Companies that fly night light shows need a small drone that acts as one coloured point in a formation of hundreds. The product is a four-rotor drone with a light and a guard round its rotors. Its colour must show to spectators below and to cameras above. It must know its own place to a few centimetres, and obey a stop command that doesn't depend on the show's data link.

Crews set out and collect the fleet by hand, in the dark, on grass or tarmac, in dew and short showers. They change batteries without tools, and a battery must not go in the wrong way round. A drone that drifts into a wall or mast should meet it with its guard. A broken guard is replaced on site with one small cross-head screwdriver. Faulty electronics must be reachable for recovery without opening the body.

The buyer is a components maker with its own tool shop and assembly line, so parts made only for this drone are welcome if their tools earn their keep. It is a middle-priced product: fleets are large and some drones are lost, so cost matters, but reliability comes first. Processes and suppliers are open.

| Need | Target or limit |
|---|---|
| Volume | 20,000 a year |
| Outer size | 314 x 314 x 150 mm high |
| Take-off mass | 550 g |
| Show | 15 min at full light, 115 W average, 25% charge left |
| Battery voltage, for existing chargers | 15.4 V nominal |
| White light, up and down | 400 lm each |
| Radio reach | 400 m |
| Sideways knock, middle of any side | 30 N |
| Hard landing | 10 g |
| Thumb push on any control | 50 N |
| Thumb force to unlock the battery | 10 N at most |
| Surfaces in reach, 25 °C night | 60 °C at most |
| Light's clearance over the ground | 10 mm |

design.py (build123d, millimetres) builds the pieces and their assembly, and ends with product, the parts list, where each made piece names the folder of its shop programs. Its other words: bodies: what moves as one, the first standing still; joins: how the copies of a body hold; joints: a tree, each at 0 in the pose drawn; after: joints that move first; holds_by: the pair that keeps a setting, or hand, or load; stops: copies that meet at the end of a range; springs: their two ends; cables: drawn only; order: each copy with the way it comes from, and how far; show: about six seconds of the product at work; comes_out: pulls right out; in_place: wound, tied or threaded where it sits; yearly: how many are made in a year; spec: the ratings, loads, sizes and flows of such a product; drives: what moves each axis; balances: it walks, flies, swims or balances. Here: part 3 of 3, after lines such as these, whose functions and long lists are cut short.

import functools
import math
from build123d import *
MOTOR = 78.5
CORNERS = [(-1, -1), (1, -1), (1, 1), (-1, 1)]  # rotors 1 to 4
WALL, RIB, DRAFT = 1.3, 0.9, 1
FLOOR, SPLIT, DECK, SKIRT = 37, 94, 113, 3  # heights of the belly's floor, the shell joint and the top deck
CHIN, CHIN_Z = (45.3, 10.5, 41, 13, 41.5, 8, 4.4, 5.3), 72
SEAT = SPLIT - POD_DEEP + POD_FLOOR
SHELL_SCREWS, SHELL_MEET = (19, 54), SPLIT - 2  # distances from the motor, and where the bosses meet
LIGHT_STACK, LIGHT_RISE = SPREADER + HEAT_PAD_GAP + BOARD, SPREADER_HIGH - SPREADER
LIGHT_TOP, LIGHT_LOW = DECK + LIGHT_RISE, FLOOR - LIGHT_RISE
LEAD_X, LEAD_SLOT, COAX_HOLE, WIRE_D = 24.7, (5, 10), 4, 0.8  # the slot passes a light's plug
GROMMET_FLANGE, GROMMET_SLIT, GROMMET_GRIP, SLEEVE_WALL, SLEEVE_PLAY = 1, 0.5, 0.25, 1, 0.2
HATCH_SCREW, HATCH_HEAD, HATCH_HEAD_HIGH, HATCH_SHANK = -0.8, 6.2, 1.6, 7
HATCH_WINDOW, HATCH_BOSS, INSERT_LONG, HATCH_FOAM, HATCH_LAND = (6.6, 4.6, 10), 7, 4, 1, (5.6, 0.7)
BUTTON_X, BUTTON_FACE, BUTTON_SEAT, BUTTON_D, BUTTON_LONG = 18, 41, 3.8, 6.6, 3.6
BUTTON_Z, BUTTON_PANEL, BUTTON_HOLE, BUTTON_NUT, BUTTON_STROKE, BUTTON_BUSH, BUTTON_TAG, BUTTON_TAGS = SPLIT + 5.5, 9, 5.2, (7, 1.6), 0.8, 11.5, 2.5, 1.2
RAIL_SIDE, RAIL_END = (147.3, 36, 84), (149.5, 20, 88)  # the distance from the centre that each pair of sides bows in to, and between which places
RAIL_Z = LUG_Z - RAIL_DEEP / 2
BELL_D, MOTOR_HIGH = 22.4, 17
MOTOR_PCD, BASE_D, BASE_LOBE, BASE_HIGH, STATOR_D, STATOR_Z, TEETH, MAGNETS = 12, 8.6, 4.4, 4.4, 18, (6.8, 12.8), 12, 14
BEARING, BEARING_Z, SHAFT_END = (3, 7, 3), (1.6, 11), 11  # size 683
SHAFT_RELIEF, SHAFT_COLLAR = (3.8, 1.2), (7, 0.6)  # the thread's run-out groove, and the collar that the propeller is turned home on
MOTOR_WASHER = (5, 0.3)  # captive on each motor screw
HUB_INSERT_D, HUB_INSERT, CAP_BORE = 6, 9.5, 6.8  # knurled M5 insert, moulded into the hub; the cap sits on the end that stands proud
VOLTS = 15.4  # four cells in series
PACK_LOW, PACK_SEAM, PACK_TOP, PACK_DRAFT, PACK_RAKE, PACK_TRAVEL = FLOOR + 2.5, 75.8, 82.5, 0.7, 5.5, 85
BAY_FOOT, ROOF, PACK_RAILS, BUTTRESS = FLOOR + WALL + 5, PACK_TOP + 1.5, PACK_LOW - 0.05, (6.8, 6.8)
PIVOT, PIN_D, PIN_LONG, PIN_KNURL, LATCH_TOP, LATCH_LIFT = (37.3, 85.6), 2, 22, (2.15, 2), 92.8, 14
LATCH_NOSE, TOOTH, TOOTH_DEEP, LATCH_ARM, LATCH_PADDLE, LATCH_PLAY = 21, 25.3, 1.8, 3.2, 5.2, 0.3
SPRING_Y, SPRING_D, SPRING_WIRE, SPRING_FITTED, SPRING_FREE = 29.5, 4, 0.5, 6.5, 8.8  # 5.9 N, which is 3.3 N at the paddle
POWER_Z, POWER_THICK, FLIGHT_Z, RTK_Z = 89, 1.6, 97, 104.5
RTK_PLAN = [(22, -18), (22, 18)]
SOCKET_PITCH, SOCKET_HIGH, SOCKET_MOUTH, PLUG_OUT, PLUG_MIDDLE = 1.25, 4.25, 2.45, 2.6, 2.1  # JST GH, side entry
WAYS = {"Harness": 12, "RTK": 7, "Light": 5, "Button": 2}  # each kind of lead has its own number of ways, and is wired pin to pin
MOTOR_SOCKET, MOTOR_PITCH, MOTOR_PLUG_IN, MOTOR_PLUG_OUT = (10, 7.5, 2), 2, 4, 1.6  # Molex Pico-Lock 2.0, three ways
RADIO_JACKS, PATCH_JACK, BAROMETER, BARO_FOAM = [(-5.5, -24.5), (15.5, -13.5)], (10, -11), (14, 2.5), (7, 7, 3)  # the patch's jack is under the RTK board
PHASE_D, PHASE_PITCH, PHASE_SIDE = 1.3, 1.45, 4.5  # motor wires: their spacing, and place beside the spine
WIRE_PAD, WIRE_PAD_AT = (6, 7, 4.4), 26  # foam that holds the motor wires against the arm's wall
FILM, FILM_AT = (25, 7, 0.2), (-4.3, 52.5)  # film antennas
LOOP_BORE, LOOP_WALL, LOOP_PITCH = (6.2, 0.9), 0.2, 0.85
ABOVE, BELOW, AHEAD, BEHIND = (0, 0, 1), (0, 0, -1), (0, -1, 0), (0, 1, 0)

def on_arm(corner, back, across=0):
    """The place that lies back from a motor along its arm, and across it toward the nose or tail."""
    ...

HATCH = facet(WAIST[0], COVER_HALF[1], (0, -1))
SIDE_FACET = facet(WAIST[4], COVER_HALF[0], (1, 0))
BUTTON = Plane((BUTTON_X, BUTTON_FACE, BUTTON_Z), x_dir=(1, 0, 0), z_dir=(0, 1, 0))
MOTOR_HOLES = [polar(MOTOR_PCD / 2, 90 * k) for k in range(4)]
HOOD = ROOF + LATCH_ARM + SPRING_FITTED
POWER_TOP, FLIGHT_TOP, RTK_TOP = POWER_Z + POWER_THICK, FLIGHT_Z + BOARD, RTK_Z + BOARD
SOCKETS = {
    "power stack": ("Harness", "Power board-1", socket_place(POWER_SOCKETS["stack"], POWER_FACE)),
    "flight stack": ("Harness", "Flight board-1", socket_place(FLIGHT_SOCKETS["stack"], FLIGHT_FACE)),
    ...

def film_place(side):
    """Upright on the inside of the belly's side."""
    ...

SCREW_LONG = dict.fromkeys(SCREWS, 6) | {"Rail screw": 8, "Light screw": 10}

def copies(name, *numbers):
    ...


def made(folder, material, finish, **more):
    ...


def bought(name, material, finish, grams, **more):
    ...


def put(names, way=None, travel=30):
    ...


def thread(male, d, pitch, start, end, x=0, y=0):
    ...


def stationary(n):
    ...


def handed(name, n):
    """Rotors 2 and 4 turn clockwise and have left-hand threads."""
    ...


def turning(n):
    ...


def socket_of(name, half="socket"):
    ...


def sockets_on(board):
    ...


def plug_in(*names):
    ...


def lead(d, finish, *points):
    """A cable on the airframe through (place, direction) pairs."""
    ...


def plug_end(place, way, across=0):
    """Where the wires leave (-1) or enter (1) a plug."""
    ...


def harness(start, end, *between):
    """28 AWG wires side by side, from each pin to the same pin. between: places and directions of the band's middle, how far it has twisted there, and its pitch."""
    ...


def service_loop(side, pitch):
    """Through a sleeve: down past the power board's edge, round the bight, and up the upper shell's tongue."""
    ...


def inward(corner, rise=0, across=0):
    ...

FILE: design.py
def phase_lead(n, k):
    """24 AWG: from the winding, along the open side of the arm's spine, to way k of the motor's plug."""
    corner, socket = CORNERS[n - 1], SOCKETS[f"motor {n}"][2]
    end = socket * Pos(MOTOR_PITCH * (k - 1), -MOTOR_SOCKET[1] / 2 - MOTOR_PLUG_OUT, MOTOR_SOCKET[2] / 2)
    row = 1 + (1 - k) * corner[0] * corner[1]  # the wires lie one over the other, the outer way on top
    fan = PHASE_PITCH * (row - 1)
    twist = end.position + Vector(1.5 * corner[0], 4 * corner[1], 0.3 + 0.6 * fan)
    return lead(PHASE_D, ("black rubber", "red rubber", "yellow rubber")[k],
                ((*on_arm(corner, 5.4, -fan), SEAT + STATOR_Z[0] - 1.4), inward(corner, 0.06 * row - 0.6)),
                ((*on_arm(corner, 11.6, 0.8 - fan), SEAT + 2.8 + 0.55 * row), inward(corner, 0.1 * row, 0.3 + 0.05 * row)),
                ((*on_arm(corner, SHELL_SCREWS[0] + 1, PHASE_SIDE), SPLIT - 1 + fan), inward(corner, 0.15, 0.2)),
                ((*on_arm(corner, WIRE_PAD_AT, PHASE_SIDE + 0.8), SPLIT - 0.4 + fan), inward(corner, 0.05)),
                ((*on_arm(corner, SHELL_SCREWS[1] - 1, PHASE_SIDE + 0.4), SPLIT - 1 + fan), inward(corner, -0.1)),
                (tuple(twist), inward(corner, -0.1)), (tuple(end.position), tuple(socket.y_axis.direction)))


def button_lead(side):
    """From a terminal of the button, in a loose bight, to its plug under the RTK board: it stays within the upper shell."""
    y, spread = BUTTON_FACE - BUTTON_BUSH - BUTTON_TAG, side * SOCKET_PITCH / 2
    return lead(0.7, "red rubber" if side > 0 else "black rubber", ((BUTTON_X + side * BUTTON_TAGS, y, BUTTON_Z), AHEAD), ((26 + spread, 12, BUTTON_Z), (0.5, -1, 0)),
                ((29.5 + spread, -1, RTK_Z - 3.5), AHEAD), plug_end(SOCKETS["button"][2], 1, spread))


def patch_lead():
    """Down through the deck, in a bight round the RTK board's front edge, and onto the jack on its open underside."""
    x, y = PATCH_JACK
    edge, over, under = RTK_PLAN[0][1], RTK_TOP + 3.4, RTK_Z - 1.8
    return lead(WIRE_D, "grey rubber", ((0, 0, LIGHT_TOP + LIGHT_STACK), BELOW), ((0, 0, DECK - 0.5), BELOW), ((1.5, -3, over), (0.5, -1, 0)), ((x, edge - 2, over), AHEAD),
                ((x, edge - 5.2, (over + under) / 2), BELOW), ((x, edge - 2, under), BEHIND), ((x, y, under), BEHIND))


def radio_lead(side, jack, high):
    """Coax from a film antenna, up past the power board's edge, to its jack on the flight board."""
    film, end = film_place(side), Vector(*jack, FLIGHT_TOP + high)
    over = Vector(side * 31, -9, FLIGHT_Z + 4)
    return lead(WIRE_D, "grey rubber", (tuple((film * Pos(FILM[0] / 2 - 2, -side * 2.5, FILM[2] + WIRE_D / 2)).position), tuple(film.x_axis.direction)),
                ((side * 37, -8.2, CHIN_Z + 6), ABOVE), ((side * 37, -8.4, SPLIT + 1), ABOVE), (tuple(over), (-side, -0.1, 0)), (tuple(end), tuple(end - over)))


ROTOR_NUMBERS = (1, 2, 3, 4)
PROPELLERS = ["Propeller CCW-1", "Propeller CW-1", "Propeller CCW-2", "Propeller CW-2"]
CELLS, BUMPER_PADS = copies("Cell", 1, 2, 3, 4), copies("Bumper pad", 1, 2, 3, 4)  # every second cell lies on its back, with its plus tab on the other side
ANTENNAS, SLEEVES = ["Data antenna-1", "Stop antenna-1"], copies("Harness sleeve", 1, 2)
OUTRUNNER = "brushless outrunner motor 1806, 1600 rpm/V, 15.4 V, 50 W continuous, 90 W peak, cooled by its propeller, 12 teeth, 14 poles, two 683 bearings"
KNURLED_INSERT = f"knurled brass insert M5 x {HUB_INSERT} with nylon locking patch"
PUSH_SWITCH = "sealed push switch M5, momentary, 24 V 0.5 A"
WHITE, NYLON_WHITE, OPAL, IVORY = "#eceae6 plastic", "#f1ede9 plastic", "#dfe1e8 plastic", "#e8e0c8 plastic"
OUT_OF_HATCH = tuple(HATCH.z_dir)

product = {
    "name": "Caged light show quadcopter",
    "yearly": 20000,
    "pieces": {
        "Lower shell": made("lower_shell", "PC-ABS", WHITE),
        "Upper shell": made("upper_shell", "PC-ABS", WHITE),
        "Top cover": made("top_cover", "PC", OPAL),
        "Diffuser": made("diffuser", "PC", OPAL),
        "Gasket": made("gasket", "silicone", "white rubber"),
        "Grommet": made("grommet", "silicone", "white rubber"),
        "Foot": made("foot", "TPU", "light grey rubber"),
        "Heat spreader": made("heat_spreader", "aluminium 3003-H14", "#eceae6 paint"),
        "Cover seal": made("cover_seal", "silicone", "white rubber"),
        "Thermal pad": made("thermal_pad", "silicone", "grey rubber"),
        "Light board": made("light_board", "FR4", "white plastic"),
        "Hatch": made("hatch", "PC-ABS", WHITE),
        "Hatch seal": made("hatch_seal", "foam", "grey foam"),
        "Hatch screw": made("hatch_screw", "brass C260", "brass", threads=[thread(True, 3, 0.5, -HATCH_SHANK, -1)]),  # has a nylon locking patch
        "Label": made("label", "PET", "white plastic"),
        "Guard rail": made("guard_rail", "PA6", NYLON_WHITE),
        "Strut bracket": made("strut_bracket", "PA6", NYLON_WHITE),
        "Y brace": made("y_brace", "PA6", NYLON_WHITE),
        "Propeller CCW": made("propeller_ccw", "PA6-GF30", "#bcc8cc plastic"),
        "Propeller CW": made("propeller_cw", "PA6-GF30", "#bcc8cc plastic"),
        "Propeller cap": made("propeller_cap", "PA6", NYLON_WHITE),
        "Battery bay": made("battery_bay", "PC-ABS V0", WHITE),
        "Latch": made("latch", "acetal (POM)", "#dfe0de plastic"),
        "Latch spring": made("latch_spring", "stainless steel 304", "stainless steel"),
        "Pack tray": made("pack_tray", "PC-ABS V0", WHITE),
        "Pack lid": made("pack_lid", "PC-ABS V0", WHITE),
        "Cell spacer": made("cell_spacer", "PC-ABS V0", "black plastic"),
        "Cell pad": made("cell_pad", "foam", "black foam"),
        "Bumper pad": made("bumper_pad", "foam", "black foam"),
        "End pad": made("end_pad", "foam", "black foam"),
        "Wire pad": made("wire_pad", "foam", "black foam"),
        "Barometer foam": made("barometer_foam", "foam", "black foam"),
        # The boards are lacquered against damp, all but their contacts and the barometer
        "Pack board": made("pack_board", "FR4", "green plastic"),
        "Power board": made("power_board", "FR4", "green plastic"),
        "Flight board": made("flight_board", "FR4", "green plastic"),
        "RTK board": made("rtk_board", "FR4", "green plastic"),
        # The motors of rotors 2 and 4 are sold as the left-hand version; only their shafts are named so
        "Motor base": bought(OUTRUNNER, "aluminium", "dark grey paint", 2, threads=[thread(False, 2, 0.4, 0, BASE_HIGH, x, y) for x, y in MOTOR_HOLES]),
        "Motor stator": bought(OUTRUNNER, "steel", "steel", 4.3),
        "Motor winding": bought(OUTRUNNER, "copper", "copper", 2.2),
        "Motor bearing outer ring": bought(OUTRUNNER, "steel", "steel", 0.25),
        "Motor bearing inner ring": bought(OUTRUNNER, "steel", "steel", 0.1),
        "Motor shaft": bought(OUTRUNNER, "steel", "steel", 2.3, threads=[thread(True, 5, 0.8, MOTOR_HIGH + SHAFT_RELIEF[1], MOTOR_HIGH + SHAFT_END)]),
        "Motor shaft left-hand": bought(OUTRUNNER, "steel", "steel", 2.3, threads=[{**thread(True, 5, 0.8, MOTOR_HIGH + SHAFT_RELIEF[1], MOTOR_HIGH + SHAFT_END), "left": True}]),
        "Motor bell": bought(OUTRUNNER, "aluminium", "#858b92 paint", 1.3),
        "Motor flux ring": bought(OUTRUNNER, "steel", "#3c3d44 paint", 3.2),
        "Motor magnets": bought(OUTRUNNER, "steel", "nickel", 3),
        "Cell": bought("lithium polymer pouch cell 883854, 3.85 V 2500 mAh 12C", "aluminium", "aluminium", 41.7),
        "Battery socket": bought("blade battery socket, 6 ways at 2.5 mm, 15 A a way", "PA6", "black plastic", 1.2),
        "Battery plug": bought("blade battery plug, right angle, 6 ways at 2.5 mm with leading earth, 15 A a way", "PA6", "black plastic", 2),
        "Patch antenna": bought("GNSS ceramic patch antenna 25 x 25 x 4 with U.FL lead", "ceramic", "#c9b79a paint", 9),
        "Data antenna": bought("2.4 GHz adhesive film antenna 25 x 7 with U.FL lead", "PET", "black plastic", 0.05),
        "Stop antenna": bought("915 MHz adhesive film antenna 25 x 7 with U.FL lead", "PET", "black plastic", 0.05),
        "Harness sleeve": bought("flat braided sleeving, 6 wide, cut to 56", "fabric", "black fabric", 0.1),
        "Damper": bought("silicone flight controller damper for 3 mm holes", "silicone", "blue rubber", 0.15),
        **{f"{kind} socket": bought(f"JST GH socket SM{ways:02}B-GHS-TB", "PA6", IVORY, round(0.05 + 0.025 * ways, 2)) for kind, ways in WAYS.items()},
        **{f"{kind} plug": bought(f"JST GH plug GHR-{ways:02}V-S", "PA6", IVORY, round(0.02 + 0.015 * ways, 2)) for kind, ways in WAYS.items()},
        "Motor socket": bought("Molex Pico-Lock 2.0 socket, 3 ways, 6.5 A a way", "PA6", "black plastic", 0.2),
        "Motor plug": bought("Molex Pico-Lock 2.0 plug, 3 ways, 6.5 A a way", "PA6", "black plastic", 0.1),
        "Button body": bought(PUSH_SWITCH, "stainless steel", "stainless steel", 1.2, threads=[thread(True, 5, 0.5, 0, -BUTTON_BUSH)]),
        "Button plunger": bought(PUSH_SWITCH, "stainless steel", "stainless steel", 0.3),
        "Button nut": bought("panel nut M5 x 0.5, 7 across flats", "stainless steel", "stainless steel", 0.3, threads=[thread(False, 5, 0.5, 0, -BUTTON_NUT[1])]),
        "Latch pin": bought(f"knurled hinge pin {PIN_D} x {PIN_LONG}", "stainless steel", "stainless steel", 0.55),
        "Hatch insert": {"bought": f"INSERT M3x{INSERT_LONG}"},
        # Turned home by the blades to 0.3 N m, brass on steel; the motor can brake with 0.035 N m at most
        "Hub insert": bought(KNURLED_INSERT, "brass", "brass", 0.9, threads=[thread(False, 5, 0.8, 0, -HUB_INSERT)]),
        "Hub insert left-hand": bought(f"{KNURLED_INSERT}, left-hand thread", "brass", "brass", 0.9, threads=[{**thread(False, 5, 0.8, 0, -HUB_INSERT), "left": True}]),
        # Tightened to 0.08 N m, which puts 13 MPa on the nylon under the washer
        "Motor screw": bought("pan head screw M2x8, cross recess PH0, with captive washer and nylon locking patch", "stainless steel", "stainless steel", 0.35, threads=[thread(True, 2, 0.4, 0, MOTOR_WASHER[1] - 8)]),
        **{name: {"bought": f"TAPPING 2x{length}", "finish": "stainless steel"} for name, length in SCREW_LONG.items()},
    },
    "bodies": {
        "airframe": ["Lower shell-1"],
        **{f"rotor {n}": [*turning(n), PROPELLERS[n - 1], f"Propeller cap-{n}", handed("Hub insert", n)] for n in ROTOR_NUMBERS},
        "latch": ["Latch-1"],
        "pack": ["Pack tray-1", "Pack lid-1", *CELLS, "Cell spacer-1", *BUMPER_PADS, "End pad-1", "Cell pad-1", "Pack board-1", "Battery socket-1"],
        "button": ["Button plunger-1"],
    },
    "joins": [
        *([f"Foot-{n}", f"Strut bracket-{n}", "press"] for n in (1, 2, 3, 4)),
        *([PROPELLERS[n - 1], handed("Hub insert", n), "overmould"] for n in ROTOR_NUMBERS),
        *([handed("Hub insert", n), f"Propeller cap-{n}", "press"] for n in ROTOR_NUMBERS),  # melted onto the knurl
        ["Hatch insert-1", "Upper shell-1", "press"],  # melted in
        ["Latch pin-1", "Battery bay-1", "press"],  # by its knurl, in the left cheek
        ["Label-1", "Upper shell-1", "glue"],
        ["Patch antenna-1", "Light board-1", "glue"],
        ["Barometer foam-1", "Flight board-1", "glue"],
        ["Hatch seal-1", "Hatch-1", "glue"],
        *([f"{name}-{n}", shell, "press"] for name in ("Grommet", "Gasket") for n, shell in ((1, "Upper shell-1"), (2, "Lower shell-1"))),  # a gasket is stretched round its wall
        *([f"Wire pad-{n}", "Lower shell-1", "glue"] for n in ROTOR_NUMBERS),
        *([name, under, "glue"] for name, under in zip([*CELLS, "Cell pad-1"], ["Pack tray-1", *CELLS])),  # double-sided tape, so that the tabs carry no load
        *([name, "Lower shell-1", "glue"] for name in ANTENNAS),
        *([name, "Cell spacer-1", "glue"] for name in BUMPER_PADS),
        ["End pad-1", "Cell-2", "glue"],
        *([name, "Upper shell-1", "glue"] for name in SLEEVES),  # taped into the tongues
        ["Pack lid-1", "Pack tray-1", "weld"],  # ultrasonic
        *([name, "Pack board-1", "solder"] for name in (*CELLS, "Battery socket-1")),
        ["Battery plug-1", "Power board-1", "solder"],
        *([socket_of(name), board, "solder"] for name, (_, board, _) in SOCKETS.items()),
        *([socket_of(name, "plug"), socket_of(name), "snap"] for name in SOCKETS),
        *([f"Damper-{n}", board, "snap"] for n in (1, 2, 3, 4) for board in ("Power board-1", "Flight board-1")),
    ],
    "joints": [
        *({"name": f"rotor {n}", "type": "hinge", "on": "airframe", "moves": f"rotor {n}", "at": [x * MOTOR, y * MOTOR, SEAT + BEARING_Z[1]], "axis": [0, 0, 1]} for n, (x, y) in zip(ROTOR_NUMBERS, CORNERS)),
        {"name": "latch", "type": "hinge", "on": "airframe", "moves": "latch", "at": [0, *PIVOT], "axis": [-1, 0, 0], "range": [0, LATCH_LIFT]},
        {"name": "pack", "type": "slide", "on": "airframe", "moves": "pack", "at": [0, 0, PACK_LOW], "axis": [0, 1, 0], "range": [0, PACK_TRAVEL], "comes_out": True, "after": {"latch": LATCH_LIFT},
         "holds_by": ["Latch-1", "Pack lid-1"]},
        {"name": "button", "type": "slide", "on": "airframe", "moves": "button", "at": list(BUTTON.origin), "axis": [0, -1, 0], "range": [0, BUTTON_STROKE]},
    ],
    "stops": [*({"joint": "latch", "at": at, "between": ["Latch-1", "Battery bay-1"]} for at in (0, LATCH_LIFT)), {"joint": "pack", "at": 0, "between": ["Pack lid-1", "Battery bay-1"]}],
    "springs": [{"copy": "Latch spring-1", "from": ["airframe", [0, SPRING_Y, HOOD]], "to": ["latch", [0, SPRING_Y, ROOF + LATCH_ARM]]}],
    # 1600 rpm/V gives 6 N mm an ampere: 3.3 A rated, 6 A peak. Hover takes 0.015 N m at 11,000 rpm; the peak gives 3.4 N at 17,000, 2.4 times the weight in all.
    "drives": [{"joint": f"rotor {n}", "by": [f"Motor stator-{n}", f"Motor bell-{n}"], "rated": 0.02, "peak": 0.035, "speed": 18000 * 6, "brake": False} for n in ROTOR_NUMBERS],
    "balances": True,
    # Rails. Battery: four cells through the pack's 30 A fuse, its switches in the plus lead and the blade connector, 15.4 V, 7.5 A in a show and 25 A at most.
    # The blades are dead until the button is pressed: the pack then precharges the aircraft and closes its switches. A long press opens them, and so stops the drives and lights.
    # 5 V 2 A: the power board's converter. 3.3 V: a regulator on each board, 0.6 A (0.1 A on the lights, 0.05 A in the pack).
    # Motors 1 to 4: a bridge each on the power board, 3.3 A rated and 6 A peak, by three phase wires and a plug; they sense their position by back EMF and have no brake.
    # Main harness: 5 V, four speed signals, the run line without which all bridges are shut, the power board's bus, and the pack's data and key wires.
    # Lights: 0.3 A each at most, whatever the colour, from the battery rail through a 1 A fuse and a 12.8 V converter, dimmed over that bus: light harnesses.
    # Receiver, compass (on the sensors' own bus) and key: RTK harness.
    # Button: two leads to the RTK board. Antennas: three coax leads. These end in U.FL plugs, which aren't drawn; the data antenna's goes on the Wi-Fi module's own jack
    "cables": [
        *(phase_lead(n, k) for n in ROTOR_NUMBERS for k in range(3)),
        # A loose bight over the latch keeps the flight board's dampers free
        *harness("power stack", "flight stack", ((0, 24, SPLIT + 1.2), (0, 0.8, 1)), ((0, 28.4, SPLIT + 3.4), (0, 1, 0.15)), ((0, 31.4, SPLIT + 7), ABOVE), ((0, 27.8, SPLIT + 10.2), (0, -1, -0.15))),
        *harness("flight rtk", "rtk", ((-31, 2, FLIGHT_Z + 2), (-1, 0.5, -0.4)), *service_loop(-1, LOOP_PITCH), ((-33, 2, RTK_Z), (1, -0.45, 0.8))),
        *harness("power upper light", "upper light", *service_loop(1, SOCKET_PITCH), ((33, -1, RTK_Z), (-1, 0, 0.75)), *(((LEAD_X, 0, z), ABOVE) for z in (DECK - WALL - GROMMET_FLANGE, LIGHT_TOP + 1))),
        *harness("power lower light", "lower light", ((-37.6, -1.5, POWER_Z + 0.8), (0.1, 0, -1)), ((-29.5, -1, POWER_Z - 13), (0.3, 0, -1)), ((-28, 0, FLOOR + 30), BELOW, 45), ((-28, 0, FLOOR + 23), BELOW, 90),
                 ((-27.5, 0, FLOOR + 16), (0.1, 0, -1), 135), *(((-LEAD_X, 0, z), BELOW, 180) for z in (FLOOR + 4, LIGHT_LOW - 1))),
        button_lead(-1), button_lead(1),
        radio_lead(-1, RADIO_JACKS[0], 3.6), radio_lead(1, RADIO_JACKS[1], 1.6), patch_lead(),
    ],
    "order": [
        # Each cell's tabs go through spacer and board, and are soldered on the board's open front
        {"group": "cells", "steps": [put("Pack board-1"), put("Battery socket-1", AHEAD), put("Cell spacer-1", BEHIND), put(BUMPER_PADS, BEHIND),
                                     *(put(name, BEHIND) for name in CELLS), put("End pad-1", BEHIND), put("Cell pad-1", ABOVE)]},
        {"group": "pack", "steps": [put("Pack tray-1"), put("@cells", ABOVE, 45), put("Pack lid-1", ABOVE)]},
        {"group": "bay", "steps": [put("Battery bay-1"), put("Latch-1", BEHIND), put("Latch pin-1", (1, 0, 0)), put("Latch spring-1", AHEAD, 8)]},
        {"group": "power", "steps": [put("Power board-1"), put(sockets_on("Power board-1"), ABOVE), put("Battery plug-1", BELOW), put(copies("Damper", 1, 2, 3, 4), ABOVE, 8)]},
        {"group": "flight", "steps": [put("Flight board-1"), put([*sockets_on("Flight board-1"), "Barometer foam-1"], ABOVE)]},
        {"group": "rtk", "steps": [put("RTK board-1"), put(socket_of("rtk"), ABOVE), put(socket_of("button"), BELOW), *plug_in("rtk")]},
        {"group": "upper light", "steps": [put("Light board-1"), put([socket_of("upper light"), "Patch antenna-1"], ABOVE), *plug_in("upper light")]},
        {"group": "lower light", "steps": [put("Light board-2"), put(socket_of("lower light"), BELOW), *plug_in("lower light")]},
        *({"group": f"propeller {n}", "steps": [put(handed("Hub insert", n)), put(PROPELLERS[n - 1], BELOW), put(f"Propeller cap-{n}", ABOVE)]} for n in ROTOR_NUMBERS),
        {"group": "top", "steps": [
            put("Upper shell-1"), put("Hatch insert-1", OUT_OF_HATCH), put(["Button body-1", "Button plunger-1"], BEHIND), put("Button nut-1", AHEAD, 6),
            # A light's free plug goes through the slots; its grommet is then slipped over the wires and pressed in
            *(put(name, ABOVE) for name in ("Gasket-1", "Heat spreader-1", "Thermal pad-1", "@upper light", "Cover seal-1", "Top cover-1")), put(copies("Light screw", 1, 2, 3, 4), BELOW), put("Grommet-1", BELOW),
            put("@rtk", BELOW), put(copies("Board screw", 5, 6, 7, 8), BELOW), *plug_in("button")]},  # and the patch's coax, beside it
        {"group": "hatch", "steps": [put("Hatch-1"), put("Hatch seal-1", -HATCH.z_dir)]},
        put("Lower shell-1"), *(put(name, BELOW) for name in ("Gasket-2", "Heat spreader-2", "Thermal pad-2", "@lower light", "Cover seal-2", "Diffuser-1")), put(copies("Light screw", 5, 6, 7, 8), BELOW),
        put([*ANTENNAS, "Grommet-2"], ABOVE, 60), put("@bay", ABOVE, 60), put(copies("Bay screw", 1, 2, 3, 4), ABOVE, 60),
        *(step for n in ROTOR_NUMBERS for step in (put(stationary(n) + turning(n), ABOVE), put(f"Strut bracket-{n}", BELOW), put(copies("Motor screw", *range(4 * n - 3, 4 * n + 1)), BELOW))),
        put("@power", ABOVE), put(copies("Board screw", 1, 2, 3, 4), ABOVE), *plug_in("power stack", "power lower light", *(f"motor {n}" for n in ROTOR_NUMBERS)),
        put(copies("Wire pad", *ROTOR_NUMBERS), ABOVE),
        put("@flight", ABOVE), *plug_in("flight stack"),
        # Only now the top is brought, and held 40 above: its two sleeved loops hang into their chutes and are plugged in from the sides. They roll down as it closes
        {"put": SLEEVES, "in_place": "threaded"}, *plug_in("flight rtk", "power upper light"),
        put("@top", ABOVE, 40), put(copies("Shell screw", *range(1, 9)), BELOW), put("@hatch", OUT_OF_HATCH), put("Hatch screw-1", OUT_OF_HATCH), put("Label-1", SIDE_FACET.z_dir),
        put("Guard rail-1", BELOW, 100), put(copies("Rail screw", *range(1, 9)), BELOW), put(copies("Y brace", 1, 2), BELOW, 100), put(copies("Brace screw", *range(1, 7)), BELOW),
        put(copies("Foot", *ROTOR_NUMBERS), BELOW), *(put(f"@propeller {n}", ABOVE) for n in ROTOR_NUMBERS),
        put("@pack", BEHIND, PACK_TRAVEL),
    ],
    "show": [
        {"move": {f"rotor {n}": way * 360 for n, way in zip(ROTOR_NUMBERS, (1, -1, 1, -1))}, "seconds": 1.5},
        {"light": True, "move": {f"rotor {n}": way * 3600 for n, way in zip(ROTOR_NUMBERS, (1, -1, 1, -1))}, "seconds": 4.5, "steady": True},
    ],
    # Loads: each rotor's full thrust, a knock on the guard, a thumb on the latch and on the button, and the pack's weight in a 10 g landing.
    "spec": {"size": [314, 314, None], "grams": 550, "volts": VOLTS, "watts": 115, "run_hours": 0.25, "loads": [
        *({"on": f"Motor base-{n}", "newtons": 3.5, "way": list(ABOVE), "at": [x * MOTOR, y * MOTOR, SEAT]} for n, (x, y) in zip(ROTOR_NUMBERS, CORNERS)),
        {"on": "Guard rail-1", "newtons": 30, "way": list(AHEAD), "at": [0, RAIL_END[0], RAIL_Z]},
        {"on": "Guard rail-1", "newtons": 30, "way": [-1, 0, 0], "at": [RAIL_SIDE[0], 0, RAIL_Z]},
        {"joint": "latch", "newtons": 50}, {"on": "Button body-1", "newtons": 50, "way": list(AHEAD), "at": list(BUTTON.origin)},
        {"on": "Pack tray-1", "newtons": 20, "way": list(BELOW), "at": [0, 0, PACK_LOW]}]},
}
